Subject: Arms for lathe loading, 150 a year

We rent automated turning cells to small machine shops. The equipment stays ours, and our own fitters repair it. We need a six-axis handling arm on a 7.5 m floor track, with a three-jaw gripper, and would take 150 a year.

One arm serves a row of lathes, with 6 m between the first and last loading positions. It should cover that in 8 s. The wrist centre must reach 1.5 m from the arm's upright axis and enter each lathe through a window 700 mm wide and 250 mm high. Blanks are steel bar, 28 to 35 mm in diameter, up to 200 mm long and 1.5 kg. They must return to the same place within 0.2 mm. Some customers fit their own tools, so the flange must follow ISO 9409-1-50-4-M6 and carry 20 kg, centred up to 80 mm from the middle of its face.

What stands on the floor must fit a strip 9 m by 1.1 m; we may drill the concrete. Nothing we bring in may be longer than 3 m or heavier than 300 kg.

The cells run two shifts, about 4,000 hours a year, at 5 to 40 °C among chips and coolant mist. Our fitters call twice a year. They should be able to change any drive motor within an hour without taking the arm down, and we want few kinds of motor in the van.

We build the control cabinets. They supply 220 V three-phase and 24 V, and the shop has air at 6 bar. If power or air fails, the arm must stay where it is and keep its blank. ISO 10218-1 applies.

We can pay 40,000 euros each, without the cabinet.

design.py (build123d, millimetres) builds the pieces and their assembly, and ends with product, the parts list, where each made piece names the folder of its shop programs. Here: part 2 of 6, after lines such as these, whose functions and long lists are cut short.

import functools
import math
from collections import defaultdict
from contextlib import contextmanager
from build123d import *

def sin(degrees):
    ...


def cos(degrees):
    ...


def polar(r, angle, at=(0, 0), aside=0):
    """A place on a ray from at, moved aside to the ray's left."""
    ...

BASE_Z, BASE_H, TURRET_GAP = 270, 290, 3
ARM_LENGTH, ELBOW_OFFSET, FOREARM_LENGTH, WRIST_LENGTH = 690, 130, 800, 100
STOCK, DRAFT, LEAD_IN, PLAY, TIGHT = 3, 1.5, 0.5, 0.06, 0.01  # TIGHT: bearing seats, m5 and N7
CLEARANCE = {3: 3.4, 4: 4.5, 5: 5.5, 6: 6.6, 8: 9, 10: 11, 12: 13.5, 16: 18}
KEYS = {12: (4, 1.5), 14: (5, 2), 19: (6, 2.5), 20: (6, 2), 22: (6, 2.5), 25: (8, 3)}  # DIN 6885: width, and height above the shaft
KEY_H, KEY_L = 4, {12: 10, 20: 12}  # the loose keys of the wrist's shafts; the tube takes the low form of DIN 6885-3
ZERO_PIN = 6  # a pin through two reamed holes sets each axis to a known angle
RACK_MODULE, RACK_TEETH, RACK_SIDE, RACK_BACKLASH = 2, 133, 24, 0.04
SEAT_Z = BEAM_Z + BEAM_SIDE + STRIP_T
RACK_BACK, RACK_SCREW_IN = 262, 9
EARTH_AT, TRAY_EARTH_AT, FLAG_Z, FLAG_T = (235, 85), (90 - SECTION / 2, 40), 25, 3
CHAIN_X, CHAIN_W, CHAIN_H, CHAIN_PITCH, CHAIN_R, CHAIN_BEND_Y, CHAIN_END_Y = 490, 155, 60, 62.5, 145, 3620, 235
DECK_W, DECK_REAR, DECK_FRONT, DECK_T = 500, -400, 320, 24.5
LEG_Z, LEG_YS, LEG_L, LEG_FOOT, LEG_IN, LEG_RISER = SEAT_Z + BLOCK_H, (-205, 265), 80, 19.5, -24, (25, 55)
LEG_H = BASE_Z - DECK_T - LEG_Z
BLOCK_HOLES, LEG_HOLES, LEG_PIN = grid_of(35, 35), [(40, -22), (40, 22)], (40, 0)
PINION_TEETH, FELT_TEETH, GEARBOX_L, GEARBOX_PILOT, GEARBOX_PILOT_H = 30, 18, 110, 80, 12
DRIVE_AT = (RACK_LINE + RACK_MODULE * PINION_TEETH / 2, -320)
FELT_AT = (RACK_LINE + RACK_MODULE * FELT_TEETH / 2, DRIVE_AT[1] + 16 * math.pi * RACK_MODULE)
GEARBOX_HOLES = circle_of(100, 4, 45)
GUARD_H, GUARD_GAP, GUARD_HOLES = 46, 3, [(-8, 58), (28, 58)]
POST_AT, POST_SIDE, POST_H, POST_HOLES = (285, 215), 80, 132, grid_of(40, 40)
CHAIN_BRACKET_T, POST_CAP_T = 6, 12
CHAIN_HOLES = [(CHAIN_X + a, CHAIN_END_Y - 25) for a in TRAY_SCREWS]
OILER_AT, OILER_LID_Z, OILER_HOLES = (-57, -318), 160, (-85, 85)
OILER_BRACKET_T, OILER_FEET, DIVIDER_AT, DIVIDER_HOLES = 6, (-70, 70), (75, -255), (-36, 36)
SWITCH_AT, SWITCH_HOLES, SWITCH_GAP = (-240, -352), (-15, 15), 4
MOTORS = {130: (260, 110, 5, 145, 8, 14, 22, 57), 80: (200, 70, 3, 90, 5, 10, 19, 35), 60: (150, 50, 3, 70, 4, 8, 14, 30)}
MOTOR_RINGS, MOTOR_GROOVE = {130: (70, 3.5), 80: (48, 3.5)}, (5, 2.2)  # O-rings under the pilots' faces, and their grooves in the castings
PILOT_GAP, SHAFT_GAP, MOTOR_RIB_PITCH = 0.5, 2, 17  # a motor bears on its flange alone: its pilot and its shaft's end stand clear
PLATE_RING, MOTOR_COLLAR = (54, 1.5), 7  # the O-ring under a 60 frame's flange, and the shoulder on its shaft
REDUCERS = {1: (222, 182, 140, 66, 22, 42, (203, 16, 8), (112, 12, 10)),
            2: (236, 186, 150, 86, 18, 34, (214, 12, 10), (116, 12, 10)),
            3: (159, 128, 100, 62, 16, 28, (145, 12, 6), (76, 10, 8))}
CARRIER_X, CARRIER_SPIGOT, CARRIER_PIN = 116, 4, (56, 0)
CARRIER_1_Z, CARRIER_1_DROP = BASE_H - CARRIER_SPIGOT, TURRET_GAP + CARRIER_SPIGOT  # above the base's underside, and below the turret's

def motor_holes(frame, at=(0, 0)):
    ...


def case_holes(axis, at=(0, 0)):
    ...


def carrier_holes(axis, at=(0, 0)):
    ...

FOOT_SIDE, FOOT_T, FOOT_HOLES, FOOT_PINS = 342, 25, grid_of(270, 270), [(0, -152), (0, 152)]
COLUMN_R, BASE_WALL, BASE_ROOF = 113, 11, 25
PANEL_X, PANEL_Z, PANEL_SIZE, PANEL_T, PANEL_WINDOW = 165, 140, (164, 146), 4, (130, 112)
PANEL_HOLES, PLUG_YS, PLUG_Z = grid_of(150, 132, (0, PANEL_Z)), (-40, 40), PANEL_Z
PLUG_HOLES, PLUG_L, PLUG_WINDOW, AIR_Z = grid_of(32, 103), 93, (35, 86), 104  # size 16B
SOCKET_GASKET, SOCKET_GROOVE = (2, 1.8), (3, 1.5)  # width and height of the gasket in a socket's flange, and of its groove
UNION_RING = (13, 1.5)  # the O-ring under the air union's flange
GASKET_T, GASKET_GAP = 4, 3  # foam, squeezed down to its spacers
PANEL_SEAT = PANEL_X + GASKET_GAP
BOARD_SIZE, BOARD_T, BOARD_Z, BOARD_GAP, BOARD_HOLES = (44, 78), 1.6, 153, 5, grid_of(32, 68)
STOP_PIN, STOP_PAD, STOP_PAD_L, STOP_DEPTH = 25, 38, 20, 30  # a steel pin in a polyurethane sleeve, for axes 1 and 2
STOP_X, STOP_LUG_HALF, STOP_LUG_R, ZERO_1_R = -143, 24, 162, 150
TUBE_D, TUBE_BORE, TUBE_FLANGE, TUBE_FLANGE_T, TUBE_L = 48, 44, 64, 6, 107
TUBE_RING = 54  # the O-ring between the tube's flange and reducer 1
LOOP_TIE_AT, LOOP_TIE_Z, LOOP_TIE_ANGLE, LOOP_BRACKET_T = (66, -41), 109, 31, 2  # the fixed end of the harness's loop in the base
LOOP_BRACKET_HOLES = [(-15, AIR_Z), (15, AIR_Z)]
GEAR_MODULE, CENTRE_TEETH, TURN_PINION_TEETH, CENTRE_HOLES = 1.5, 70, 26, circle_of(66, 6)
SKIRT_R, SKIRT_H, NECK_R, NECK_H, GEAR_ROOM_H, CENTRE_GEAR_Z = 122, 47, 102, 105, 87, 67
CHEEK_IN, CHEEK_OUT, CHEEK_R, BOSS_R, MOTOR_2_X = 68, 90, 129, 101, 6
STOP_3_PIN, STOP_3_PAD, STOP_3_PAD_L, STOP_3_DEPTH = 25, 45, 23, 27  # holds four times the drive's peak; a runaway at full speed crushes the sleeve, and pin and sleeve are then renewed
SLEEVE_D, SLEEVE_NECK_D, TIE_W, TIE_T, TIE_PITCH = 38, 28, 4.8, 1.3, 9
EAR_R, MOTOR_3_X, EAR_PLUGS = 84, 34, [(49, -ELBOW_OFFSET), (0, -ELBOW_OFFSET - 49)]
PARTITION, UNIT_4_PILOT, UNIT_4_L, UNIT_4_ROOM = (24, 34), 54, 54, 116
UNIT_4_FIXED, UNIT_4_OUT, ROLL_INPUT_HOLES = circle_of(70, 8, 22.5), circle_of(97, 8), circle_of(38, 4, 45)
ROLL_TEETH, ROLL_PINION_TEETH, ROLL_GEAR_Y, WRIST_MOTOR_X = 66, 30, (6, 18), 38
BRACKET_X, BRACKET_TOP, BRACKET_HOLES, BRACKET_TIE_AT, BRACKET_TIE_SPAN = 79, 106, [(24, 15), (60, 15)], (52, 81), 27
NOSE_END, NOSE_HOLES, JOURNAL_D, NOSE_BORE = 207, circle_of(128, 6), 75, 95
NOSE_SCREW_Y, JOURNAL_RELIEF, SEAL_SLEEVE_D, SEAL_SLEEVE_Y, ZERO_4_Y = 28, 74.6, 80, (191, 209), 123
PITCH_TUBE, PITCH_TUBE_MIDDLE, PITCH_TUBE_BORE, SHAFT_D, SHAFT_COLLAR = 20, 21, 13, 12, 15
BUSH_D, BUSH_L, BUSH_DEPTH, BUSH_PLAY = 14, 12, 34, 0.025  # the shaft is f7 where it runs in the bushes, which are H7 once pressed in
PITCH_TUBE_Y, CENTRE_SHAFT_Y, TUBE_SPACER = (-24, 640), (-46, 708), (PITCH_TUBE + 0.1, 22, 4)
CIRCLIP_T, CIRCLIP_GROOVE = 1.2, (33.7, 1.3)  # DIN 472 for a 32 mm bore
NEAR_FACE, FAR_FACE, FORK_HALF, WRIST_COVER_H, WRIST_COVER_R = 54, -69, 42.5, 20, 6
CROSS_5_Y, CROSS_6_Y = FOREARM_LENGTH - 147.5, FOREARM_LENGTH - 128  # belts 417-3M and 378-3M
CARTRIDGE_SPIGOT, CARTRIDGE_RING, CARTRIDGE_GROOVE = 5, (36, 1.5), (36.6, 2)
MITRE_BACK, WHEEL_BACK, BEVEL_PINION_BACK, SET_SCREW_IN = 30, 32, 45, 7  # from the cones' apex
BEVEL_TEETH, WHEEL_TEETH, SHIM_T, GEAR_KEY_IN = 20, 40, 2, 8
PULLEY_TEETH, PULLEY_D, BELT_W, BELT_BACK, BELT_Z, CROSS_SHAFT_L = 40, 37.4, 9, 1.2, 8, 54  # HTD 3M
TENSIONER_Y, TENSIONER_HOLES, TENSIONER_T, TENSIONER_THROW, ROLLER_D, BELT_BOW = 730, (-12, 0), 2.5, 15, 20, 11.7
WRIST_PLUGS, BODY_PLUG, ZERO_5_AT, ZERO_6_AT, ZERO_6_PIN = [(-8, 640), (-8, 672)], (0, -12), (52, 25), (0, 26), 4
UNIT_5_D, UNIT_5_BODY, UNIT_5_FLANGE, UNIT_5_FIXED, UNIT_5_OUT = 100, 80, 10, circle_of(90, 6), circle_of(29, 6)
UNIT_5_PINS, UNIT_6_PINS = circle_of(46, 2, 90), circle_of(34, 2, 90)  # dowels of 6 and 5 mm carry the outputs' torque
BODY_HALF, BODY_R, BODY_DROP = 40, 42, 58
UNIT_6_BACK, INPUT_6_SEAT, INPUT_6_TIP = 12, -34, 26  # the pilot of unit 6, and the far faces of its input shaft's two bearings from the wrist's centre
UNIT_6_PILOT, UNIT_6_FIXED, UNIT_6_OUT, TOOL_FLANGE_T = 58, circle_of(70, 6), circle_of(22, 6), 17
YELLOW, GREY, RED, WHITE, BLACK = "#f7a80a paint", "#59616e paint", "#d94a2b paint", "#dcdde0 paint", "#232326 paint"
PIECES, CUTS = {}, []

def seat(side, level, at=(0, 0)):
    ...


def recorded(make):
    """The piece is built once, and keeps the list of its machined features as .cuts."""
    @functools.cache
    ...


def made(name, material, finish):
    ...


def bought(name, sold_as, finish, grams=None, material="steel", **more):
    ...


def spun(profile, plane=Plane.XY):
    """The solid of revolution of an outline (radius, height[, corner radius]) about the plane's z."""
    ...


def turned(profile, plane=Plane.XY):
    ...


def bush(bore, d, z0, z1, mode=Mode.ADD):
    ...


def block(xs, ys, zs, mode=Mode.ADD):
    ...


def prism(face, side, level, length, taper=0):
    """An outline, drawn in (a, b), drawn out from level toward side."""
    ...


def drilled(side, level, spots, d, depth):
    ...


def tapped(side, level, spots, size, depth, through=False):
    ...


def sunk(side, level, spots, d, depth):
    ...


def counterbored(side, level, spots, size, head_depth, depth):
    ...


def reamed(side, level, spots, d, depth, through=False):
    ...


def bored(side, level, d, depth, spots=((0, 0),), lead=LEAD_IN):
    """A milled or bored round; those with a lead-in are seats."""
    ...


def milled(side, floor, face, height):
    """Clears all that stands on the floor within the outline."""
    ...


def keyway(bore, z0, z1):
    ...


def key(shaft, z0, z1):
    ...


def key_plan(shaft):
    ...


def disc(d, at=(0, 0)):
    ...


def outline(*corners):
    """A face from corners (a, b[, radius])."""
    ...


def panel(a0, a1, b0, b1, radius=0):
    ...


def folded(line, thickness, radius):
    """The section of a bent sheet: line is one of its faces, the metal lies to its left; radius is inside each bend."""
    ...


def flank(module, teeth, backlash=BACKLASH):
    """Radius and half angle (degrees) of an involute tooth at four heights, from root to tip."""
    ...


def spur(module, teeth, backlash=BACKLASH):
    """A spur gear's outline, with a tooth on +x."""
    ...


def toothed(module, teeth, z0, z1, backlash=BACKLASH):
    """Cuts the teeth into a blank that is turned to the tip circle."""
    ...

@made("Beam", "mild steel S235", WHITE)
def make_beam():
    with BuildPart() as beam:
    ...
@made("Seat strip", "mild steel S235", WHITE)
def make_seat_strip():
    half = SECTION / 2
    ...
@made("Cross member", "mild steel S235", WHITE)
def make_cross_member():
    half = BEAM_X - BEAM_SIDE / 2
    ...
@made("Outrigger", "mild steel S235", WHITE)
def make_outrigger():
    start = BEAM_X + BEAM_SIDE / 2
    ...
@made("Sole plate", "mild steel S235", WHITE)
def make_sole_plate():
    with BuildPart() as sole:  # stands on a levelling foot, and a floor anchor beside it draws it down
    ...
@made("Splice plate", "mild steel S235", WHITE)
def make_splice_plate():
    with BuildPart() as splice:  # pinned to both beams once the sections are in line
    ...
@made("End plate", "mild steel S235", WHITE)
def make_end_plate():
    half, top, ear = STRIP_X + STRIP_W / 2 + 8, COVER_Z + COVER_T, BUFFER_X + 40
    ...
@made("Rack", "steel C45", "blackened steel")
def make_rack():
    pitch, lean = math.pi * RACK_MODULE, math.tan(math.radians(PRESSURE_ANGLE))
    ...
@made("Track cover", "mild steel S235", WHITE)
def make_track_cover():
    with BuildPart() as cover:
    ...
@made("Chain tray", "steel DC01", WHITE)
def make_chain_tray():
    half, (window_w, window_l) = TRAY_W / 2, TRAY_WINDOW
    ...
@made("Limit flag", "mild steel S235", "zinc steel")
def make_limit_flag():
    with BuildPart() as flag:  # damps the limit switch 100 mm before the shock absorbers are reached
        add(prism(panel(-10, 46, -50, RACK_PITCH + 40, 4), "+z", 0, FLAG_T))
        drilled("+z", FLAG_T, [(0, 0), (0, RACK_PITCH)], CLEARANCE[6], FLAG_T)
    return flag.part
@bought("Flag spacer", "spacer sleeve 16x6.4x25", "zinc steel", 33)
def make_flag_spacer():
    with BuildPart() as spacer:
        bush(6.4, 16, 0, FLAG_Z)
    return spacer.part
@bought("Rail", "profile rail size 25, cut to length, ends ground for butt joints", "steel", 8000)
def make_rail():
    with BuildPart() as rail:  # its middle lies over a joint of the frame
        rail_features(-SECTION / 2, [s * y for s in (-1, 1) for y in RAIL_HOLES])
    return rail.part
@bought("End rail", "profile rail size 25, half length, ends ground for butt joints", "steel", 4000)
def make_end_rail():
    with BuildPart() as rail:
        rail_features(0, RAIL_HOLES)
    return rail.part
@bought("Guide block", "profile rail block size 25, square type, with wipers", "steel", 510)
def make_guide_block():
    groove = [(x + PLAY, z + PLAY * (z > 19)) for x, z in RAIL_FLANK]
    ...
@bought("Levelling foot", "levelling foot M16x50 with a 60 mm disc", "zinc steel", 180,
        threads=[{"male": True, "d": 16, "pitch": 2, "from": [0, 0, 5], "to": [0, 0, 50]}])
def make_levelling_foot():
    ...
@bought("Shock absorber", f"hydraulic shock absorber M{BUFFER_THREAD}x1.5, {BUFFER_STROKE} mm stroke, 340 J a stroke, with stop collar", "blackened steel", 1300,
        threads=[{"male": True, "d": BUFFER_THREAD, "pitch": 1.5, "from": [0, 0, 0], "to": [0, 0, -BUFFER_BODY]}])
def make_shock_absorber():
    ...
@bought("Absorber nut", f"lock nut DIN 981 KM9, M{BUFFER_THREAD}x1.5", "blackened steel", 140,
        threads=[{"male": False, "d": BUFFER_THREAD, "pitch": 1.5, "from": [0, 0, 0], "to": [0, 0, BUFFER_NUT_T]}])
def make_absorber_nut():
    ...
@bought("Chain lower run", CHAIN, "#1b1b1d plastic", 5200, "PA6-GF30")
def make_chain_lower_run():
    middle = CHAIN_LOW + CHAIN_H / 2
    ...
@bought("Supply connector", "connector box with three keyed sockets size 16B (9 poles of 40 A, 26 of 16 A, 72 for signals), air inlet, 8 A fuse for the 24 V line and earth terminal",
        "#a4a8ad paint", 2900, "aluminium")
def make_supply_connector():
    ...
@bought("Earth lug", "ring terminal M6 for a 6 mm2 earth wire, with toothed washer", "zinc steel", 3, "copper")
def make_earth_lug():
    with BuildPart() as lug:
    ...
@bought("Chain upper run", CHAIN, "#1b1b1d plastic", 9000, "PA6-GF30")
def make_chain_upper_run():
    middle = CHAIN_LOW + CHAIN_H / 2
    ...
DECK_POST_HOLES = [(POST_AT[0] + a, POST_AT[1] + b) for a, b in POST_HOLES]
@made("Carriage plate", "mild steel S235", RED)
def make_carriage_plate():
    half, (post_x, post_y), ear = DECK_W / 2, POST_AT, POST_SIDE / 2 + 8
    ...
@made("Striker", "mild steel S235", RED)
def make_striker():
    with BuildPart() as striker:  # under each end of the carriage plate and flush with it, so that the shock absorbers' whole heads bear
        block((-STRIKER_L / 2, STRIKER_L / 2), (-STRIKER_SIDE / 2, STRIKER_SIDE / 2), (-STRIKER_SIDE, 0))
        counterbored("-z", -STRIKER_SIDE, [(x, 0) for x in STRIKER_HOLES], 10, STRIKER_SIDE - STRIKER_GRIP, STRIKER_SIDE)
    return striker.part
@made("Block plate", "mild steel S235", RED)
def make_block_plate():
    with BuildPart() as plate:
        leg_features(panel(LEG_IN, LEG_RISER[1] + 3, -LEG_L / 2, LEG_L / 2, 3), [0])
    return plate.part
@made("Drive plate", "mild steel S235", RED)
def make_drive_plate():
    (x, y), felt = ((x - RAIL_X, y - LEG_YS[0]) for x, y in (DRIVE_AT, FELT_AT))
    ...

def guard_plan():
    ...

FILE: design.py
@made("Pinion guard", "aluminium 6061-T6", RED)
def make_pinion_guard():
    felt, tips = (FELT_AT[0] - DRIVE_AT[0], FELT_AT[1] - DRIVE_AT[1]), RACK_BACK + RACK_SIDE - DRIVE_AT[0]
    with BuildPart() as guard:  # shrouds both pinions and passes 3 mm from the rack; z = 0 lies under the drive plate
        add(prism(guard_plan(), "-z", 0, GUARD_H))
        for at, teeth in (((0, 0), PINION_TEETH), (felt, FELT_TEETH)):
            bored("+z", 0, RACK_MODULE * (teeth + 2) + 2 * GUARD_GAP, GUARD_H - 4, [at], lead=0)
        sunk("+z", 0, GEARBOX_HOLES, 20, 8)
        milled("-z", SEAT_Z + RACK_SIDE + GUARD_GAP - LEG_Z, panel(-120, tips + GUARD_GAP, -110, 200), GUARD_H)
        counterbored("-z", -GUARD_H, GUARD_HOLES, 6, 16, GUARD_H)
    return guard.part


@made("Carriage leg", "mild steel S235", RED)
def make_carriage_leg():
    with BuildPart() as leg:
        block(LEG_RISER, (-LEG_L / 2, LEG_L / 2), (LEG_FOOT, LEG_H))
        drilled("+z", LEG_H, LEG_HOLES, CLEARANCE[10], LEG_H - LEG_FOOT)
        reamed("+z", LEG_H, [LEG_PIN], 8, LEG_H - LEG_FOOT, through=True)
    return leg.part


@made("Track pinion", "case-hardening steel 16MnCr5", "steel")
def make_track_pinion():
    bore, tip, hub, face, length = 25, RACK_MODULE * (PINION_TEETH + 2) / 2, 22, RACK_SIDE, 40
    with BuildPart() as pinion:
        turned([(bore / 2 + 0.5, 0), (tip, 0), (tip, face), (hub, face, 1), (hub, length - 1), (hub - 1, length), (bore / 2 + 0.5, length), (bore / 2, length - 0.5), (bore / 2, 0.5)])
        toothed(RACK_MODULE, PINION_TEETH, 0, face, RACK_BACKLASH)
        keyway(bore, 0, length)
        tapped("-x", -hub, [(0, 31)], 6, hub - 10, through=True)
    return pinion.part


GEARBOX = "planetary gearbox size 115, 10:1"


@bought("Gearbox housing", GEARBOX, BLACK, 6000)
def make_gearbox_housing():
    with BuildPart() as housing:
        turned([(13, -GEARBOX_PILOT_H), (GEARBOX_PILOT / 2, -GEARBOX_PILOT_H), (GEARBOX_PILOT / 2, 0), (57.5, 0), (57.5, GEARBOX_L - 22), (13, GEARBOX_L - 22)])
        add(prism(panel(-65, 65, -65, 65, 12), "-z", GEARBOX_L, 22))
        bored("+z", GEARBOX_L, MOTORS[130][1] + PLAY, 7)
        bored("+z", GEARBOX_L, 44 + 2 * PLAY, 68, lead=0)
        bush(0, 40 + 2 * PLAY, 0, 42, Mode.SUBTRACT)
        bush(0, 50 + 2 * PLAY, 42, 50 + PLAY, Mode.SUBTRACT)
        tapped("+z", GEARBOX_L, motor_holes(130), 8, 16)
        tapped("-z", 0, GEARBOX_HOLES, 8, 16)
    return housing.part


@bought("Gearbox output", GEARBOX, "steel", 600)
def make_gearbox_output():
    with BuildPart() as output:
        turned([(0, -58), (12, -58), (12.5, -57.5), (12.5, PLAY), (20, PLAY), (20, 41.5), (0, 41.5)])
        key(25, -55, -21)
    return output.part


@bought("Gearbox input", GEARBOX, "steel", 450)
def make_gearbox_input():
    with BuildPart() as hub:
        turned([(0, 42 + PLAY), (25, 42 + PLAY), (25, 50), (22, 50), (22, 98), (11, 98), (11, 51), (0, 51)])
        keyway(22, 51, 98)
    return hub.part


FELT_UNIT = "felt lubricating pinion, module 2, 18 teeth, on its M8 axle"


@bought("Felt pinion", FELT_UNIT, "#b9a98a plastic", 15, "felt")
def make_felt_pinion():
    with BuildPart() as felt:
        add(prism(spur(RACK_MODULE, FELT_TEETH), "+z", 0, 20))
        bush(0, 12 + 2 * PLAY, 0, 20, Mode.SUBTRACT)
    return felt.part


@bought("Felt axle", FELT_UNIT, "steel", 60, threads=[{"male": True, "d": 8, "pitch": 1.25, "from": [0, 0, 37], "to": [0, 0, 49]}])
def make_felt_axle():
    with BuildPart() as axle:
        turned([(0, -3), (9, -3), (9, -PLAY), (6, -PLAY), (6, 20 + PLAY), (9, 20 + PLAY), (9, 37), (4, 37), (4, 49), (0, 49)])
    return axle.part


def post_section():
    """An 80 x 80 slotted profile with four screw ports."""
    half = POST_SIDE / 2
    with BuildSketch() as section:
        RectangleRounded(POST_SIDE, POST_SIDE, 4)
        with PolarLocations(0, 4):
            for y in (-20, 20):
                Polygon((half, y - 4), (half, y + 4), (half - 4, y + 4), (half - 4, y + 9), (half - 7, y + 9), (half - 12, y + 4),
                        (half - 12, y - 4), (half - 7, y - 9), (half - 4, y - 9), (half - 4, y - 4), align=None, mode=Mode.SUBTRACT)
        Rectangle(40, 40, rotation=45, mode=Mode.SUBTRACT)
        with Locations(*POST_HOLES):
            Circle(3.4, mode=Mode.SUBTRACT)
    return section.face()


@made("Chain post", "aluminium 6063-T6", "aluminium")
def make_chain_post():
    with BuildPart() as post:
        add(prism(post_section(), "+z", 0, POST_H))
        tapped("+z", POST_H, POST_HOLES, 8, 22)
        tapped("-z", 0, POST_HOLES, 8, 22)
    return post.part


@made("Chain bracket", "mild steel S235", RED)
def make_chain_bracket():
    x, y = POST_AT
    with BuildPart() as bracket:
        add(prism(outline((x - 44, y - 44, 5), (x + 90, y - 44, 5), (CHAIN_X + 82, y - 32, 8), (CHAIN_X + 82, y + 135, 8), (x + 90, y + 105, 5), (x - 44, y + 105, 5)),
                  "+z", 0, CHAIN_BRACKET_T))
        drilled("+z", CHAIN_BRACKET_T, DECK_POST_HOLES, CLEARANCE[8], CHAIN_BRACKET_T)
        tapped("+z", CHAIN_BRACKET_T, CHAIN_HOLES, 6, CHAIN_BRACKET_T, through=True)
    return bracket.part


def post_cap_plan():
    return panel(-70, 88, -42, 100, 6)


@made("Post cap", "mild steel S235", RED)
def make_post_cap():
    with BuildPart() as cap:  # clamps the bracket to the post
        add(prism(post_cap_plan(), "+z", 0, 2 * POST_CAP_T))
        milled("+z", POST_CAP_T, panel(-140, 160, -110, 170).cut(panel(-70, 12, 46, 100, 6)).face(), POST_CAP_T)
        counterbored("+z", POST_CAP_T, POST_HOLES, 8, 6, POST_CAP_T)
    return cap.part


@made("Oiler bracket", "mild steel S235", RED)
def make_oiler_bracket():
    t = OILER_BRACKET_T
    with BuildPart() as bracket:
        add(prism(folded([(0, OILER_LID_Z + 32), (0, 0), (52, 0)], t, t), "+x", -105, 210))
        drilled("+z", t, [(x, 32) for x in OILER_FEET], CLEARANCE[8], t)
        tapped("-y", 0, [(x, OILER_LID_Z + 18) for x in OILER_HOLES], 6, t, through=True)
    return bracket.part


OILER = "electric oil pump 2 litres, 24 V 30 W, with timer and level switch"


@bought("Oiler head", OILER, "#1433b4 paint", 1900, "aluminium")
def make_oiler_head():
    with BuildPart() as head:  # z = 0 is the top of its lid, y = 0 its mounting face
        add(prism(panel(-108, 108, -108, 0, 8), "-z", 0, 14))
        add(prism(panel(-76, 18, -102, -8, 6), "+z", 0, 128))
        chamfer(head.edges().group_by(Axis.Z)[-1], 3)
        block((-98, 98), (-5, 0), (0, 30))
        block((-68, 10), (-104, -102), (14, 112))
        block((-58, 0), (-104, -103), (72, 98), Mode.SUBTRACT)  # the timer's display, and its four keys
        add([spun([(0, 0), (5, 0), (5, 1.5, 1), (0, 1.5)], seat("-y", -104, (x, 46))) for x in range(-53, 0, 16)])
        add(spun([(0, 128), (13, 128), (13, 138), (5, 138), (5, 150), (0, 150)], Plane.XY.shift_origin((-20, -45, 0))))
        drilled("-y", -5, [(x, 18) for x in OILER_HOLES], CLEARANCE[6], 5)
    return head.part


@bought("Oiler tank", OILER, "#3a2a0e plastic", 2100, "PC")
def make_oiler_tank():
    with BuildPart() as tank:
        add(prism(panel(-92, 100, -102, -6, 12), "-z", -14, 136, 2))
        add(prism(panel(-89, 97, -99, -9, 9), "-z", -14, 133, 2), mode=Mode.SUBTRACT)
    return tank.part


@bought("Oiler cap", OILER, "#e02010 plastic", 15, "PP")
def make_oiler_cap():
    with BuildPart() as cap:
        turned([(0, 0), (24, 0), (24, 12, 3), (0, 12)])
    return cap.part


@bought("Oiler gauge", OILER, "chrome", 60)
def make_oiler_gauge():
    with BuildPart() as gauge:
        add(spun([(0, -10), (20, -10), (20, 10, 2), (17, 10), (17, 8), (0, 8)], seat("-y", 0, (0, 32))))
        bush(0, 11, 0, 14)
    return gauge.part


@bought("Oil divider", "oil distributor, 5 metered outlets", "brass", 140, "brass")
def make_oil_divider():
    with BuildPart() as divider:
        block((-44, 44), (-9, 9), (0, 18))
        with Locations(*[(x, 0, 24) for x in range(-24, 25, 12)]):
            Cylinder(4.5, 12)
        drilled("+z", 18, [(x, 0) for x in DIVIDER_HOLES], CLEARANCE[5], 18)
    return divider.part


@bought("Limit switch", "inductive limit switch 24 V, two channels, 8 mm range, block type", "#9a9a9a plastic", 220, "PBT-GF30")
def make_limit_switch():
    with BuildPart() as switch:  # looks down on the flags
        add(prism(panel(-20, 20, -22, 22, 3), "-z", 0, BASE_Z - DECK_T - SEAT_Z - FLAG_Z - FLAG_T - SWITCH_GAP))
        tapped("+z", 0, [(0, y) for y in SWITCH_HOLES], 5, 12)
    return switch.part


# ================================================================== motors, reducers and standard parts
MOTOR_NAMES = {130: "AC servo motor 130 frame, 3 kW 9.6 N m 3000 rpm (4500 at most), 220 V, with shaft seal, 24 V brake, absolute encoder and thermal protector",
               80: "AC servo motor 80 frame, 1 kW 3.2 N m 3000 rpm (6000 at most), 220 V, with shaft seal, 24 V brake, absolute encoder and thermal protector",
               60: "AC servo motor 60 frame, 400 W 1.27 N m 3000 rpm (6000 at most), 220 V, with shaft seal, 24 V brake, absolute encoder and thermal protector"}
for frame, grams in ((130, 12500), (80, 3900), (60, 1700)):
    bought(f"Motor {frame} stator", MOTOR_NAMES[frame], "#1c1c1e paint", round(0.85 * grams))
    bought(f"Motor {frame} rotor", MOTOR_NAMES[frame], "steel", round(0.15 * grams))


def motor_sockets(frame):
    """The middles of the power and the encoder socket, and as y their half width."""
    length = MOTORS[frame][0]
    return Vector(0.62 * frame, 0.1 * frame, -0.36 * length), Vector(0.44 * frame, 0.1 * frame, -0.92 * length)


@recorded
def make_stator(frame):
    length, pilot, pilot_h, _, screw, flange, shaft, _ = MOTORS[frame]
    half, notch, body_end = frame / 2, 0.3 * frame, 0.82 * length
    quarter = [(half, -notch), (half, notch - 2), (notch + 2, notch), (notch, notch + 2)]
    fluted = outline(*[(a * cos(t) - b * sin(t), a * sin(t) + b * cos(t)) for t in range(0, 360, 90) for a, b in [(half, 2 - notch), *quarter[1:]]])
    with BuildPart() as stator:
        add(prism(panel(-half, half, -half, half, 0.08 * frame), "-z", 0, flange))
        add(prism(fluted, "-z", -flange, body_end - flange))
        if frame == 130:  # the ribs of its case
            with BuildSketch(Plane.XY.offset(-2 * flange)):
                with PolarLocations(half, 4):
                    with GridLocations(0, MOTOR_RIB_PITCH, 1, 4):
                        Circle(2.5)
            extrude(amount=2 * flange - 0.75 * length, mode=Mode.SUBTRACT)
        for z in (0.5 * length, body_end - 0.04 * length):  # the seams of the brake housing and the end shield
            add(prism(disc(2 * frame).cut(fluted.scale(0.98)).face(), "-z", -z, 1.5), mode=Mode.SUBTRACT)
        turned([(0, -length), (0.2 * frame, -length), (0.2 * frame, 2 - length), (0.35 * frame, 2 - length, 0.04 * frame), (0.37 * frame, -body_end), (0, -body_end)])
        turned([(0, 0), (pilot / 2, 0), (pilot / 2, pilot_h - 0.5), (pilot / 2 - 0.5, pilot_h), (0, pilot_h)])
        for mouth, size in zip(motor_sockets(frame), (0.12 * frame, 0.07 * frame)):
            block((0.3 * frame, mouth.X + size), (-mouth.Y, mouth.Y), (mouth.Z - size, mouth.Z + size))
        bush(0, shaft + 2 * PLAY, -0.1 * length, pilot_h, Mode.SUBTRACT)
        bush(0, 0.45 * frame + 1, -0.45 * length - PLAY, PLAY - 0.1 * length, Mode.SUBTRACT)
        drilled("-z", -flange, motor_holes(frame), CLEARANCE[screw], flange)
    return stator.part


@recorded
def make_rotor(frame):
    length, _, pilot_h, _, _, _, shaft, reach = MOTORS[frame]
    with BuildPart() as rotor:
        turned([(0, -0.45 * length), (0.225 * frame, -0.45 * length), (0.225 * frame, -0.1 * length), (shaft / 2, -0.1 * length), (shaft / 2, reach - 0.5), (shaft / 2 - 0.5, reach), (0, reach)])
        key(shaft, 0.3 * reach, reach - 2)
        if frame == 60:
            bush(0, shaft + 3, pilot_h + 0.5, MOTOR_COLLAR)
    return rotor.part


REDUCER_NAMES = {1: "hollow cycloidal reducer size 222 with roller output bearings, 40:1, 900 N m, 2250 N m at peak, 3300 N m tilting",
                 2: "cycloidal reducer size 236, 145:1, 1225 N m", 3: "cycloidal reducer size 159, 164:1, 410 N m"}
REDUCER_RATIOS = {1: 40, 2: 145, 3: 164}
for axis, shares in ((1, (6000, 7400, 800)), (2, (6200, 10200, 450)), (3, (2300, 3900, 200))):
    for part, grams in zip(("case", "carrier", "input"), shares):
        bought(f"Reducer {axis} {part}", REDUCER_NAMES[axis], YELLOW if part == "case" and axis > 1 else "steel", grams)


@recorded
def make_reducer_case(axis):
    flange, case, carrier, length, front, back, (_, _, screw), _ = REDUCERS[axis]
    inner, nose = carrier / 2 + PLAY, 6
    with BuildPart() as ring:
        turned([(inner, -nose), (case / 2 - 1, -nose), (case / 2, -nose - 1), (case / 2, -front), (flange / 2, -front), (flange / 2, -back), (case / 2, -back),
                (case / 2, -back - 4), (case / 2 - 1.5, -back - 4), (case / 2 - 1.5, -back - 6.7), (case / 2, -back - 6.7), (case / 2, 1 - length), (case / 2 - 1, -length),
                (inner, -length), (inner, 15 - length), (inner + 4, 15 - length), (inner + 4, -15), (inner, -15)])
        drilled("+z", -front, case_holes(axis), CLEARANCE[screw], back - front)
    return ring.part


def input_sizes(axis):
    """Outside diameter of a reducer's input shaft, and how far behind the carrier's face it starts and ends."""
    return {1: (62, 6, CARRIER_1_DROP + CENTRE_GEAR_Z), 2: (36, 22, CARRIER_X - MOTOR_2_X - 9), 3: (30, 18, CARRIER_X - MOTOR_3_X - 6)}[axis]


@recorded
def make_reducer_carrier(axis):
    _, _, carrier, length, _, _, _, (_, _, screw) = REDUCERS[axis]
    r, (shaft, start, _) = carrier / 2, input_sizes(axis)
    middle = [(TUBE_D / 2 + 1, PLAY - start), (TUBE_D / 2 + 1, 0)] if axis == 1 else [(0, PLAY - start), (0, 0)]
    with BuildPart() as output:
        turned([(r - 0.5, 0), (r, -0.5), (r, -15 - PLAY), (r + 4, -15 - PLAY), (r + 4, 15 + PLAY - length), (r, 15 + PLAY - length), (r, -length),
                (shaft / 2 + PLAY, -length), (shaft / 2 + PLAY, -start - 8 - PLAY), (shaft / 2 + 3 + PLAY, -start - 8 - PLAY), (shaft / 2 + 3 + PLAY, PLAY - start), *middle])
        if axis == 1:
            bush(TUBE_RING - 0.7, TUBE_RING + 4.7, -1.6, 0, Mode.SUBTRACT)
            reamed("+z", 0, [CARRIER_PIN], 8, 11)
        tapped("+z", 0, carrier_holes(axis), screw, 2 * screw + 1)
    return output.part


@recorded
def make_reducer_input(axis):
    d, start, end = input_sizes(axis)
    race = [(d / 2 + 3, -start), (d / 2 + 3, -start - 8), (d / 2, -start - 8)]
    with BuildPart() as shaft:
        if axis == 1:
            bore, collar = TUBE_D / 2 + 1, REDUCERS[1][3] + 0.5
            turned([(bore, -start), *race, (d / 2, -collar), (38, -collar), (38, -end), (28, -end), (28, -end - 4), (bore, -end - 4)])
            tapped("-z", -end, CENTRE_HOLES, 4, end - collar, through=True)
        else:
            motor, reach = MOTORS[130 if axis == 2 else 80][6:]
            floor = CARRIER_X - (MOTOR_2_X if axis == 2 else MOTOR_3_X) - reach - SHAFT_GAP
            turned([(0, -start), *race, (d / 2, -end), (motor / 2, -end), (motor / 2, -floor), (0, -floor)])
            keyway(motor, -end, -floor)
    return shaft.part


UNIT_4 = "strain wave reducer size 25 hollow, 50:1, with crossed roller bearing"
UNIT_5, UNIT_6 = (f"strain wave reducer {size}, sealed, with crossed roller bearing, dowel holes in its output, and a wave generator bored 12 with keyway"
                  for size in ("size 25 flat, 100:1", "size 17, 50:1"))


@bought("Unit 4 ring", UNIT_4, "steel", 620)
def make_unit_4_ring():
    with BuildPart() as ring:  # z = 0 is its mounting face
        turned([(22.5 + PLAY, -4), (UNIT_4_PILOT / 2, -4), (UNIT_4_PILOT / 2, 0), (43, 0), (43, 40), (22.5 + PLAY, 40)])
        tapped("-z", 0, UNIT_4_FIXED, 5, 12)
    return ring.part


@bought("Unit 4 output", UNIT_4, "steel", 680)
def make_unit_4_output():
    with BuildPart() as output:
        turned([(43 + PLAY, 28), (53, 28), (53, UNIT_4_L), (38, UNIT_4_L), (38, UNIT_4_L - 4), (22.5 + PLAY, UNIT_4_L - 4), (22.5 + PLAY, 40 + PLAY), (43 + PLAY, 40 + PLAY)])
        drilled("-z", 28, UNIT_4_OUT, CLEARANCE[4], UNIT_4_L - 28)
    return output.part


@bought("Unit 4 wave generator", UNIT_4, "steel", 340)
def make_unit_4_wave_generator():
    face = ROLL_GEAR_Y[1] - PARTITION[1]
    with BuildPart() as generator:
        turned([(12, face - 3), (15, face - 3), (15, face), (22.5, face), (22.5, 48), (12, 48)])
        tapped("-z", face, ROLL_INPUT_HOLES, 3, 8)
    return generator.part


UNIT_5_L = -FAR_FACE - BODY_HALF


@bought("Unit 5 ring", UNIT_5, "steel", 480)
def make_unit_5_ring():
    with BuildPart() as ring:  # z = 0 is its back, flush with the cheek
        turned([(12 + PLAY, 0), (UNIT_5_D / 2, 0), (UNIT_5_D / 2, UNIT_5_FLANGE), (UNIT_5_BODY / 2, UNIT_5_FLANGE), (UNIT_5_BODY / 2, UNIT_5_L - 3), (30 + PLAY, UNIT_5_L - 3),
                (30 + PLAY, 13), (12 + PLAY, 13)])
        drilled("-z", 0, UNIT_5_FIXED, CLEARANCE[4], UNIT_5_FLANGE)
    return ring.part


@bought("Unit 5 output", UNIT_5, "steel", 330)
def make_unit_5_output():
    with BuildPart() as output:
        turned([(8.5, 13 + PLAY), (30, 13 + PLAY), (30, UNIT_5_L + 1.5), (29.5, UNIT_5_L + 2), (8.5, UNIT_5_L + 2)])
        tapped("+z", UNIT_5_L + 2, UNIT_5_OUT, 5, 12)
        reamed("+z", UNIT_5_L + 2, UNIT_5_PINS, 6, 9)
    return output.part


@bought("Unit 5 wave generator", UNIT_5, "steel", 34)
def make_unit_5_wave_generator():
    with BuildPart() as generator:
        bush(SHAFT_D, 24, 0, 13)
        keyway(SHAFT_D, 0, 13)
    return generator.part


UNIT_6_L = WRIST_LENGTH - TOOL_FLANGE_T - BODY_DROP


@bought("Unit 6 ring", UNIT_6, "blackened steel", 370)
def make_unit_6_ring():
    with BuildPart() as ring:  # z = 0 is its mounting face
        turned([(10 + PLAY, -UNIT_6_BACK), (UNIT_6_PILOT / 2 - 0.5, -UNIT_6_BACK), (UNIT_6_PILOT / 2, 0.5 - UNIT_6_BACK), (UNIT_6_PILOT / 2, 0), (39.5, 0), (39.5, 10), (30.5, 10), (30.5, UNIT_6_L - 2),
                (22 + PLAY, UNIT_6_L - 2), (22 + PLAY, 12), (10 + PLAY, 12)])
        drilled("+z", 10, UNIT_6_FIXED, CLEARANCE[4], 10)
        reamed("+z", UNIT_6_L - 2, [ZERO_6_AT], ZERO_6_PIN, 6)
    return ring.part


@bought("Unit 6 output", UNIT_6, "blackened steel", 190)
def make_unit_6_output():
    with BuildPart() as output:
        turned([(0, 12 + PLAY), (22, 12 + PLAY), (22, UNIT_6_L + 1.5), (21.5, UNIT_6_L + 2), (0, UNIT_6_L + 2)])
        tapped("+z", UNIT_6_L + 2, UNIT_6_OUT, 4, 11)
        reamed("+z", UNIT_6_L + 2, UNIT_6_PINS, 5, 7)
    return output.part


@bought("Unit 6 wave generator", UNIT_6, "steel", 31)
def make_unit_6_wave_generator():
    with BuildPart() as generator:
        bush(SHAFT_D, 19, -UNIT_6_BACK, 12)
        keyway(SHAFT_D, -UNIT_6_BACK, 12)
    return generator.part


BEVELS = {"Mitre gear": (BEVEL_TEETH, BEVEL_TEETH, SHAFT_D, MITRE_BACK), "Bevel pinion": (BEVEL_TEETH, WHEEL_TEETH, SHAFT_D, BEVEL_PINION_BACK),
          "Bevel wheel": (WHEEL_TEETH, BEVEL_TEETH, PITCH_TUBE, WHEEL_BACK)}
bought("Mitre gear", "mitre gear module 1.5, 20 teeth, bore 12 with keyway, hardened", "steel", 60)
bought("Bevel pinion", "bevel gear module 1.5, 20 teeth for 40, bore 12 with keyway, hardened", "steel", 70)
bought("Bevel wheel", "bevel gear module 1.5, 40 teeth for 20, bore 20 with keyway, hardened", "steel", 130)
SHIMS = {"Gear shim": (SHAFT_D + 0.1, SHAFT_COLLAR, SHIM_T), "Wheel shim": (PITCH_TUBE + 0.1, PITCH_TUBE + 3, SHIM_T)}  # between a bevel gear and its bearing
for name, (bore, outside, _) in SHIMS.items():
    bought(name, f"shim ring {bore:.0f}x{outside}x{SHIM_T}, picked in steps of 0.05 to set the mesh", "steel", 1.2)
SHIMS["Tube spacer"] = TUBE_SPACER
bought("Tube spacer", "spacer ring {:.0f}x{}x{}".format(*TUBE_SPACER), "steel", 2)


@recorded
def make_bevel(teeth, mate, bore, back):
    """A straight bevel gear with its apex at the origin and its hub toward +z; a tooth stands on +x."""
    cone, face, hub = math.degrees(math.atan2(teeth, mate)), 6, bore / 2 + 6.5
    distance, pitch = GEAR_MODULE * teeth / 2 / sin(cone), GEAR_MODULE * teeth / 2 / cos(cone)
    heel = lambda r: (r * cos(cone), distance * cos(cone) - (r - pitch) * sin(cone))
    rows = [(heel(r), half / cos(cone)) for r, half in flank(GEAR_MODULE, teeth / cos(cone))]
    section = lambda z: Wire.make_polygon([(r * z / h * cos(a := 360 * k / teeth + s * half), r * z / h * sin(a), z)
                                           for k in range(teeth) for s in (-1, 1) for (r, h), half in rows[::-s]])
    toe = 1 - face / distance
    (root_r, root_z), (tip_r, tip_z) = heel(pitch - 1.4 * GEAR_MODULE), heel(pitch + 1.2 * GEAR_MODULE)
    with BuildPart() as gear:
        add(Solid.make_loft([section(0.9 * toe * tip_z), section(root_z + 1)], ruled=True))
        add(spun([(0, toe * root_z), (toe * root_r, toe * root_z), (toe * tip_r, toe * tip_z), (tip_r, tip_z), (root_r, root_z), (0, root_z)]), mode=Mode.INTERSECT)
        turned([(0, root_z), (hub, root_z), (hub, back - SHIM_T), (0, back - SHIM_T)])
        bush(0, bore, 0, back, Mode.SUBTRACT)
        keyway(bore, 0, back)
        tapped("+x", hub, [(0, back - SET_SCREW_IN)], 4, hub - bore / 2 - 1, through=True)
    return gear.part


PULLEYS = {"Wrist pulley": (3,), "Plain pulley": (0,)}  # the flanges' height: the belt slides on over the plain one
for name, (flange,) in PULLEYS.items():
    bought(name, f"timing pulley 40-3M-09 {'with' if flange else 'without'} flanges, bore 12 with keyway", "aluminium", 40, "aluminium")


@recorded
def make_pulley(flange):
    r, bore, (low, high) = PULLEY_D / 2, SHAFT_D / 2, (BELT_Z + s * (BELT_W / 2 + 1) for s in (-1, 1))
    with BuildPart() as pulley:
        turned([(bore, 0), (SHAFT_COLLAR / 2, 0), (SHAFT_COLLAR / 2, low - 1), (r, low - 1), (r, high + 1), (bore, high + 1)])
        with BuildSketch(Plane.XY.offset(low - 1)):
            with PolarLocations(r, PULLEY_TEETH, 180 / PULLEY_TEETH):
                SlotOverall(2.6, 1.9)
        extrude(amount=high - low + 2, mode=Mode.SUBTRACT)
        for z in (low - 1, high) * bool(flange):
            bush(PULLEY_D - 4, PULLEY_D + 2 * flange, z, z + 1)
        keyway(SHAFT_D, 0, high + 1)
        tapped("+x", r, [(0, BELT_Z)], 4, r - bore - 1, through=True)
    return pulley.part


TENSIONER, ROLLER_AT = "belt tensioner, ball-bearing roller 20x10 on a slotted slide", (0, PULLEY_D / 2 + BELT_BACK + ROLLER_D / 2 - BELT_BOW)
BELTS = {"Pitch belt": (CROSS_5_Y, 417), "Flange belt": (CROSS_6_Y, 378)}  # each is 2 mm longer than its straight run
for name, (_, length) in BELTS.items():
    bought(name, f"timing belt {length}-3M-09", "black rubber", 10, "rubber")

@recorded
def make_belt(start, _):
    pulleys, roller = (Vector(0, 0), Vector(FOREARM_LENGTH - start, 0)), Vector(TENSIONER_Y - start, ROLLER_AT[1])
    reach = PULLEY_D / 2 + BELT_BACK + ROLLER_D / 2
    normals = [(roller - at).normalized().rotate(Axis.Z, s * math.degrees(math.acos(reach / (roller - at).length))) for at, s in zip(pulleys, (1, -1))]
    with BuildPart() as belt:  # its back only, bowed in by the roller; the teeth lie in the pulleys' grooves
        with BuildSketch():
            for r, mode in ((PULLEY_D / 2 + BELT_BACK, Mode.ADD), (PULLEY_D / 2, Mode.SUBTRACT)):
                tops, bottoms, bows = [at + n * r for at, n in zip(pulleys, normals)], [at - Vector(0, r) for at in pulleys], [roller - n * (reach - r) for n in normals]
                with BuildLine():
                    Line(*bottoms)
                    ThreePointArc(bows[0], roller - Vector(0, reach - r), bows[1])
                    for at, top, bottom, bow, s in zip(pulleys, tops, bottoms, bows, (-1, 1)):
                        ThreePointArc(bottom, at + Vector(s * r, 0), top)
                        Line(top, bow)
                make_face(mode=mode)
        extrude(amount=BELT_W / 2, both=True)
    return belt.part


@bought("Tensioner slide", TENSIONER, "zinc steel", 18)
def make_tensioner_slide():
    low, high = TENSIONER_HOLES[0] - BELT_BOW, TENSIONER_HOLES[1] - BELT_BOW + TENSIONER_THROW
    with BuildPart() as slide:  # drawn back, it leaves the belt slack
        add(prism(panel(-8, 8, low - 6, ROLLER_AT[1] + 7, 4), "+z", 0, TENSIONER_T))
        with BuildSketch():
            with Locations((0, (low + high) / 2)):
                SlotCenterToCenter(high - low, CLEARANCE[4], rotation=90)
        extrude(amount=TENSIONER_T, mode=Mode.SUBTRACT)
        add(spun([(0, 0), (4.5, 0), (4.5, 3 - PLAY), (3, 3 - PLAY), (3, 13 + PLAY), (4.5, 13 + PLAY), (4.5, 14.5), (0, 14.5)], seat("+z", 0, ROLLER_AT)))
    return slide.part


@bought("Tensioner roller", TENSIONER, "steel", 18)
def make_tensioner_roller():
    with BuildPart() as roller:
        bush(6 + PLAY, ROLLER_D, 3, 13)
    return roller.part


@bought("Shaft bush", "sintered bronze bush 12x14x12, oil filled", "bronze", 3.5, "sintered bronze")
def make_shaft_bush():
    with BuildPart() as sleeve:  # two in the pitch tube keep the centre shaft from whirling
        bush(SHAFT_D + PLAY, BUSH_D + 4 * TIGHT, 0, BUSH_L)
    return sleeve.part


COUPLING_SCREWS = (6, 26)


@bought("Coupling", "bellows coupling 30x35, bores 14 and 12 with keyways and set screws", "aluminium", 50, "aluminium")
def make_coupling():
    with BuildPart() as coupling:
        turned([(7, 0), (15, 0), (15, 12), (12, 12), (12, 21), (15, 21), (15, 35), (SHAFT_D / 2, 35), (SHAFT_D / 2, 18), (0, 18), (0, 16.5), (7, 16.5)])
        keyway(14, 0, 16)
        keyway(SHAFT_D, 18, 35)
        tapped("+x", 15, [(0, z) for z in COUPLING_SCREWS], 4, 8, through=True)
    return coupling.part


SHAFT_KEYS = {"Shaft key": (SHAFT_D,), "Tube key": (PITCH_TUBE,)}
for name, (shaft,) in SHAFT_KEYS.items():
    bought(name, f"parallel key DIN 6885 A {KEYS[shaft][0]}x{KEY_H}x{KEY_L[shaft]}", "steel", round(0.007 * KEYS[shaft][0] * KEY_H * KEY_L[shaft], 1))


@recorded
def make_key(shaft):
    with BuildPart() as loose:  # it lies on +x of a shaft along z
        add(prism(Rot(0, 0, 90) * key_plan(shaft), "-x", shaft / 2 + KEYS[shaft][1], KEY_H))
    return loose.part


BEARINGS = {"6800": (10, 19, 5), "6901": (12, 24, 6), "6301": (12, 37, 12), "6704": (20, 27, 4), "6804": (20, 32, 7), "6811": (55, 72, 9), "6815": (75, 95, 10)}
for number, (bore, outside, width) in BEARINGS.items():
    for ring, share in (("inner", 0.3), ("outer", 0.7)):
        bought(f"Bearing {number} {ring}", f"ball bearing {number}-2RS {bore}x{outside}x{width}", "steel", round(share * 0.0045 * width * (outside ** 2 - bore ** 2), 1))


@recorded
def make_bearing_ring(number, outer):
    bore, outside, width = BEARINGS[number]
    race, balls = bore + 0.32 * (outside - bore) - 0.04, 0.15 * (outside - bore)
    with BuildPart() as ring:
        bush(*((race + 0.1, outside) if outer else (bore, race)), 0, width)
        if outer:
            bush(race, race + balls + 0.4, (width - balls) / 2 - 0.05, (width + balls) / 2 + 0.05, Mode.SUBTRACT)
        else:
            bush(bore, race + balls, (width - balls) / 2, (width + balls) / 2)
    return ring.part


@bought("Circlip", "circlip for bores DIN 472 32x1.2", "blackened steel", 2.3)
def make_circlip():
    d = CIRCLIP_GROOVE[0]
    lugs = [polar(d / 2 - 2.7, angle) for angle in (-22, 22)]
    with BuildPart() as clip:  # as it sits in its groove
        with BuildSketch():
            Circle(d / 2)
            with Locations((0.7, 0)):
                Circle(d / 2 - 2.5, mode=Mode.SUBTRACT)
            Polygon((0, 0), polar(d, -20), polar(d, 20), align=None, mode=Mode.SUBTRACT)
            with Locations(*lugs):
                Circle(2.6)
                Circle(1.25, mode=Mode.SUBTRACT)
        extrude(amount=CIRCLIP_T)
    return clip.part


SEALS = {"Tube seal": (TUBE_D, 62, 8), "Nose seal": (SEAL_SLEEVE_D, NOSE_BORE, 8), "Plate seal": (PITCH_TUBE, 30, 5), "Cartridge seal": (SHAFT_COLLAR, 21, 5)}
for name, (shaft, outside, width) in SEALS.items():
    bought(name, f"radial shaft seal {shaft}x{outside}x{width}", "black rubber", round(0.002 * width * (outside ** 2 - shaft ** 2)), "rubber NBR")


@recorded
def make_seal(shaft, outside, width):
    r, rim = shaft / 2, outside / 2
    wall = min(2, 0.25 * (rim - r))
    with BuildPart() as seal:  # as fitted: free, its rim is 0.25 larger and its lip 1 smaller
        turned([(r + wall / 2, 0), (rim, 0), (rim, width), (rim - wall, width), (rim - wall, wall), (r + 1.5 * wall, wall), (r + 1.5 * wall, width - 1), (r, width - 2), (r, width - 3), (r + wall / 2, width - 4)])
    return seal.part


O_RINGS = {**{f"Case ring {axis}": (REDUCERS[axis][1] - 3, 2) for axis in REDUCERS}, **{f"Motor ring {frame}": ring for frame, ring in MOTOR_RINGS.items()},
           "Tube ring": (TUBE_RING, 2), "Plate ring": PLATE_RING, "Cartridge ring": CARTRIDGE_RING, "Union ring": UNION_RING}
for name, sizes in O_RINGS.items():
    PIECES[name] = {"bought": "ORING {:g}x{:g}".format(*sizes)}


@recorded
def make_o_ring(bore, cord):
    with BuildPart() as ring:
        Torus((bore + cord) / 2, cord / 2)
    return ring.part


@recorded
def make_hex_screw(size, length):
    flats, height = {8: (13, 5.3)}[size]
    with BuildPart() as screw:  # ISO 4017
        add(make_nut(size, flats, height))
        turned([(0, -length), (size / 2 - 0.6, -length), (size / 2, 0.6 - length), (size / 2, height), (0, height)])
    return screw.part


@recorded
def make_screw(kind, size, length):
    """ISO 4762 cap screw, ISO 7380 button screw or ISO 4026 set screw."""
    r, tip = size / 2, min(0.12 * size, 0.6)
    key_size = {3: 2.5, 4: 3, 5: 4, 6: 5, 8: 6, 10: 8, 16: 14}[size] if kind == "Screw" else {4: 2.5, 5: 3, 6: 4}[size] if kind == "Button screw" else size / 2
    head = {3: 5.5, 4: 7, 5: 8.5, 6: 10, 8: 13, 10: 16, 16: 24}[size] / 2 if kind == "Screw" else {4: 7.6, 5: 9.5, 6: 10.5}.get(size, 0) / 2
    top = {"Screw": [(r, 0), (head, 0), (head, 0.9 * size), (0.9 * head, size), (0, size)], "Set screw": [(r, 0), (0, 0)],
           "Button screw": [(r, 0), (head, 0), (head, 0.08 * size), (0.9 * head, 0.22 * size), (0.42 * head, 0.55 * size), (0, 0.55 * size)]}[kind]
    with BuildPart() as screw:
        turned([(0, -length), (r - tip, -length), (r, tip - length), *top])
        with BuildSketch(Plane.XY.offset(top[-1][1])):
            RegularPolygon(key_size / 2, 6, major_radius=False)
        extrude(amount=-{"Screw": 0.55, "Button screw": 0.33, "Set screw": 0.39}[kind] * size, mode=Mode.SUBTRACT)
    return screw.part


NUTS = {"Lock nut": (16, 24, 14.8), "Union nut": (10, 16, 8.4), "Earth nut": (6, 10, 5.2), "Jack nut": (6, 10, 5.2)}  # thread, across flats, height
PIECES |= {name: {"bought": f"ISO4032 M{size}"} for name, (size, _, _) in NUTS.items()}
WASHERS = {"Gearbox washer": (8.4, 16, 1.6)}
PIECES["Gearbox washer"] = {"bought": "ISO7089 M8"}
PIECES["Clinch nut"], CLINCH_D = {"bought": "CLINCH M4"}, 5.4
DOWELS = {"Base dowel": (8, 30), "Splice dowel": (8, 18), "Leg dowel": (8, 100), "Plate dowel": (6, 16), "Cover dowel": (4, 10), "Finger dowel": (4, 10),
          "Stop pin": (STOP_PIN, STOP_DEPTH + STOP_PAD_L), "Elbow stop pin": (STOP_3_PIN, STOP_3_DEPTH + STOP_3_PAD_L)}
PIECES |= {name: {"bought": "ISO2338 {}x{}".format(*sizes)} for name, sizes in DOWELS.items()}
# Beside a spigot or a round dowel, a diamond pin sets the angle and leaves the distance free: diameter, pressed shank and head
DIAMOND_PINS = {"Carrier dowel": (8, 10, 10), "Plate diamond pin": (6, 9, 7), "Body dowel": (6, 8, 4), "Cover diamond pin": (4, 6, 4),
                "Flange dowel": (5, 5, 5), "Tool dowel": (6, 6, 6), "Gripper dowel": (4, 6, 4), "Finger diamond pin": (4, 6, 4)}
DIAMOND_GRIP, DIAMOND_PLAY = 0.02, 0.03  # the shank's interference and the head's clearance in a reamed H7 hole
DIAMOND_LAND, DIAMOND_WAIST = 0.25, 0.7  # the width of the head's lands and its width between them, in diameters
for name, (d, shank, head) in DIAMOND_PINS.items():
    bought(name, f"diamond locating pin {d}x{shank + head}, hardened, shank p6, head e7 and {head} long", "steel", round(0.0053 * d * d * (shank + head), 1))


@recorded
def make_nut(size, flats, height):
    r = flats / 2
    with BuildPart() as nut:
        with BuildSketch():
            RegularPolygon(r, 6, major_radius=False)
        extrude(amount=height)
        add(spun([(size / 2, 0), (r, 0), (1.25 * r, 0.2 * r), (1.25 * r, height - 0.2 * r), (r, height), (size / 2, height)]), mode=Mode.INTERSECT)
    return nut.part


@recorded
def make_ring(bore, outside, height):
    with BuildPart() as ring:
        bush(bore, outside, 0, height)
    return ring.part


@recorded
def make_clinch_nut():
    with BuildPart() as nut:
        turned([(2, -0.9), (CLINCH_D / 2, -0.9), (CLINCH_D / 2, 0), (3.95, 0), (3.95, 2), (2, 2)])
    return nut.part


@recorded
def make_dowel(d, length):
    with BuildPart() as dowel:
        turned([(0, 0), (0.4 * d, 0), (d / 2, 0.1 * d), (d / 2, length - 0.1 * d), (0.4 * d, length), (0, length)])
    return dowel.part


@recorded
def make_diamond_pin(d, shank, head):
    r, head_r, lead, land, waist = (d + DIAMOND_GRIP) / 2, (d - DIAMOND_PLAY) / 2, 0.1 * d, DIAMOND_LAND * d / 2, DIAMOND_WAIST * d / 2
    corner = math.sqrt(head_r ** 2 - land ** 2)
    with BuildPart() as pin:  # z = 0 is the mouth of the hole that it is pressed into; the head bears along y and is relieved along x
        turned([(0, -shank), (r - lead, -shank), (r, lead - shank), (r, 0), (head_r, 0), (head_r, head - lead), (head_r - lead, head), (0, head)])
        with BuildSketch():
            for s in (-1, 1):
                add(outline((s * waist, 0), (s * land, corner), (s * land, d), (s * d, d), (s * d, -d), (s * land, -d), (s * land, -corner)))
        extrude(amount=head, mode=Mode.SUBTRACT)
    return pin.part


# ================================================================== base
def drafted(face, axis, parting, down, up, taper=DRAFT):
    """An outline drawn out to both sides of the parting, with draft."""
    return prism(face, "+" + axis, parting, up, taper).fuse(prism(face, "-" + axis, parting, down, taper))


def slope(length):
    return length * math.tan(math.radians(DRAFT))


def ends_drafted(solid, axis, pull, start, end):
    """Gives draft to the two ends of a round that lies in the parting; they stand at start and end there."""
    spans = [(start, end) if k == axis else (-400, 400) for k in "xyz" if k != pull]
    return solid.intersect(drafted(panel(*spans[0], *spans[1]), pull, 0, 130, 130, 1.2)).solid()


@functools.cache
def base_casting():
    top, half = BASE_H + STOCK, FOOT_SIDE / 2
    with BuildPart() as casting:  # parted at its underside
        add(prism(panel(-half, half, -half, half, 28), "+z", -STOCK, FOOT_T + STOCK, DRAFT))
        add(spun([(0, 0), (COLUMN_R + 22, 0), (COLUMN_R + 22, FOOT_T), (COLUMN_R, FOOT_T, 12), (COLUMN_R - slope(top), top), (0, top)]))
        housing = prism(panel(40, PANEL_X + STOCK + slope(220), -92, 92, 10), "+z", -STOCK, PANEL_Z + 84, DRAFT)
        add(housing.fillet(8, housing.edges().group_by(Axis.Z)[-1]).split(Plane((PANEL_X, 0, 0), z_dir=(-1, 0, 0))))  # the core forms its face
        fillet(casting.edges(Select.NEW).filter_by(lambda edge: FOOT_T - 1 < edge.center().Z and edge.center().X < PANEL_X - 1), 3)
        add(prism(panel(-22, 22, -124, -60, 8), "+z", 0, BASE_H - 25, DRAFT))
        fillet(casting.edges(Select.NEW), 6)
        for rib in (panel(-18, 18, 60, ZERO_1_R + 13, 8), panel(STOP_X - 26, -60, -30, 30, 8)):  # for the zero hole and the stop of axis 1
            add(prism(rib, "+z", 0, top, 1))
            fillet(casting.edges(Select.NEW).filter_by(lambda edge: FOOT_T + 20 < edge.center().Z < BASE_H), 6)
    return casting.part


@functools.cache
def base_core():
    inner, roof, (a, b) = COLUMN_R - BASE_WALL, BASE_H - BASE_ROOF - STOCK, (size / 2 for size in PANEL_WINDOW)
    with BuildPart() as core:
        add(spun([(0, -STOCK), (inner, -STOCK), (inner - slope(roof), roof, 10), (0, roof)]))
        add(prism(panel(40, PANEL_X - 13, -80, 80, 10), "+z", -STOCK, PANEL_Z + 72, DRAFT))
        add(prism(panel(-a, a, PANEL_Z - b, PANEL_Z + b, 12), "+x", PANEL_X - 30, 45))
    return core.part


@made("Base", "ductile iron", GREY)
def make_base():
    with BuildPart() as base:
        add(base_casting())
        add(base_core(), mode=Mode.SUBTRACT)
        milled("-z", 0, panel(-230, 230, -230, 230), STOCK)
        milled("+z", BASE_H, disc(350), STOCK)
        bored("+z", BASE_H, REDUCERS[1][2] + PLAY, CARRIER_SPIGOT)
        bored("+z", CARRIER_1_Z, TUBE_FLANGE + PLAY, TUBE_FLANGE_T)
        bored("+z", CARRIER_1_Z - TUBE_FLANGE_T, TUBE_BORE + 4, BASE_ROOF, lead=0)
        drilled("+z", CARRIER_1_Z, carrier_holes(1), CLEARANCE[10], BASE_ROOF)
        reamed("+z", CARRIER_1_Z, [CARRIER_PIN], 8, 10)
        reamed("+z", BASE_H, [(0, ZERO_1_R)], ZERO_PIN, 12)
        sunk("-z", BASE_H - BASE_ROOF - STOCK, carrier_holes(1), 20, STOCK)
        drilled("-z", 0, FOOT_HOLES, CLEARANCE[16], FOOT_T)
        sunk("+z", FOOT_T, FOOT_HOLES, 32, 2)
        sunk("-z", 0, FOOT_PINS, 8.2, 12)
        tapped("+x", PANEL_X, PANEL_HOLES, 5, 10)
        reamed("+z", BASE_H, [(STOP_X, 0)], STOP_PIN, STOP_DEPTH)
    return base.part


@made("Plate gasket", "foam", "black rubber")
def make_plate_gasket():
    with BuildPart() as gasket:
        with BuildSketch():
            with Locations((0, PANEL_Z)):
                RectangleRounded(*PANEL_SIZE, 5)
                RectangleRounded(*PANEL_WINDOW, 12, mode=Mode.SUBTRACT)
        extrude(amount=GASKET_T)
        drilled("+z", GASKET_T, PANEL_HOLES, 8, GASKET_T)
    return gasket.part


@bought("Gasket spacer", "spacer sleeve 8x5.3x3", "zinc steel", 0.7)
def make_gasket_spacer():
    with BuildPart() as spacer:
        bush(5.3, 8, 0, GASKET_GAP)
    return spacer.part


@made("Connector plate", "steel DC01", "#b5a642 paint")
def make_connector_plate():
    with BuildPart() as plate:  # z = 0 lies on the gasket's spacers; y is the height above the base's underside
        with BuildSketch():
            with Locations((0, PANEL_Z)):
                RectangleRounded(*PANEL_SIZE, 5)
            with Locations(*[(y, PLUG_Z) for y in PLUG_YS]):
                RectangleRounded(*PLUG_WINDOW, 3, mode=Mode.SUBTRACT)
        extrude(amount=PANEL_T)
        drilled("+z", PANEL_T, PANEL_HOLES, CLEARANCE[5], PANEL_T)
        tapped("+z", PANEL_T, [(a, BOARD_Z + b) for a, b in BOARD_HOLES], 3, PANEL_T, through=True)
        drilled("+z", PANEL_T, [(0, AIR_Z)], CLEARANCE[10], PANEL_T)
        tapped("+z", PANEL_T, LOOP_BRACKET_HOLES, 4, PANEL_T, through=True)
        tapped("+z", PANEL_T, [(y + a, PLUG_Z + b) for y in PLUG_YS for a, b in PLUG_HOLES], 4, PANEL_T, through=True)
    return plate.part


@made("Harness bracket", "steel DC01", "zinc steel")
def make_harness_bracket():
    t, top, half = LOOP_BRACKET_T, LOOP_TIE_Z - SLEEVE_D / 2, 20
    by_tie = lambda along, aside: polar(along, LOOP_TIE_ANGLE, LOOP_TIE_AT, aside)
    plan = outline((PANEL_SEAT + 1, -half), (PANEL_SEAT + 1, half), (PANEL_SEAT - 22, half, 10), (*by_tie(-7, half), 4), (*by_tie(-7, -half), 4), (*by_tie(20, -half), 10), (PANEL_SEAT - 22, -half, 10))
    with BuildPart() as bracket:  # reaches from the connector plate into the base; the harness is tied down on it, so that no twist gets to the contacts
        add(prism(folded([(LOOP_TIE_AT[0] - 30, top - t), (PANEL_SEAT, top - t), (PANEL_SEAT, AIR_Z + 8.5)], t, t), "+y", -80, 160))
        add(prism(plan, "+z", 0, PANEL_Z), mode=Mode.INTERSECT)
        drilled("+x", PANEL_SEAT, [(0, AIR_Z)], CLEARANCE[10], t)
        drilled("+x", PANEL_SEAT, LOOP_BRACKET_HOLES, CLEARANCE[4], t)
        drilled("+z", top, [by_tie(0, s * BRACKET_TIE_SPAN / 2) for s in (-1, 1)], 7, t)
    return bracket.part


HEAVY_PLUG = "heavy-duty connector size 16B, keyed, with levers and earth contact: 6 poles of 40 A and 20 of 16 A for power, 72 poles for signals"


def socket_band(width):
    """A band round the socket's window, measured from its groove's outer wall."""
    a, b = (side / 2 + SOCKET_GROOVE[0] for side in PLUG_WINDOW)
    return panel(-a, a, -b, b, 5).cut(panel(width - a, a - width, width - b, b - width, 5 - width)).face()


@bought("Socket gasket", "flange gasket for a bulkhead housing size 16B", "black rubber", 1, "rubber NBR")
def make_socket_gasket():
    with BuildPart() as gasket:
        add(prism(socket_band(SOCKET_GASKET[0]), "+z", 0, SOCKET_GASKET[1]))
    return gasket.part


@bought("Base socket", HEAVY_PLUG, "#a4a8ad paint", 330, "aluminium")
def make_base_socket():
    half = PLUG_L / 2
    with BuildPart() as socket:
        add(prism(panel(-21.5, 21.5, -half - 10, half + 10, 4), "+z", 0, 4))
        add(prism(panel(-21, 21, 0.5 - half, half - 0.5, 5), "+z", 4, 25))
        block((-16, 16), (6.5 - half, half - 6.5), (-14, 0))
        add(prism(socket_band(SOCKET_GROOVE[0]), "+z", 0, SOCKET_GROOVE[1]), mode=Mode.SUBTRACT)
        drilled("+z", 4, PLUG_HOLES, CLEARANCE[4], 4)
    return socket.part


@bought("Base plug", HEAVY_PLUG, "#a4a8ad paint", 480, "aluminium")
def make_base_plug():
    half = PLUG_L / 2
    with BuildPart() as hood:
        add(prism(panel(-21.5, 21.5, -half, half, 6), "+z", 29, 76, 1.5))
        fillet(hood.edges().group_by(Axis.Z)[-1], 3)
        add(spun([(0, 105), (17, 105), (17, 113), (14, 113), (14, 120), (16, 120), (16, 134), (11, 141), (0, 141)], Plane.XY.shift_origin((0, 14, 0))))
        with Locations(*[(0, y, 40) for y in (-28, 28)]):
            Cylinder(4, 54, rotation=(0, 90, 0))
        for s in (-1, 1):  # the two levers
            lever = outline((s * 20, 14, 4), (s * 34, 14, 4), (s * 38, 34), (s * 54, 54, 3), (s * 44, 60, 3), (s * 20, 46, 4))
            add([prism(lever, "+x", x, 2.5) for x in (-24.5, 22)])
    return hood.part


@made("Battery board", "FR4", "#1d6b3a plastic")
def make_battery_board():
    with BuildPart() as board:  # its 3.6 V cell keeps the encoders' count while the cabinet is off
        with BuildSketch():
            RectangleRounded(*BOARD_SIZE, 3)
        extrude(amount=BOARD_T)
        drilled("+z", BOARD_T, BOARD_HOLES, 3.2, BOARD_T)
        drilled("+z", BOARD_T, [(6, 23.25), (-6, -23.25)], 2.65, BOARD_T)  # for the cell holder's pegs
    return board.part
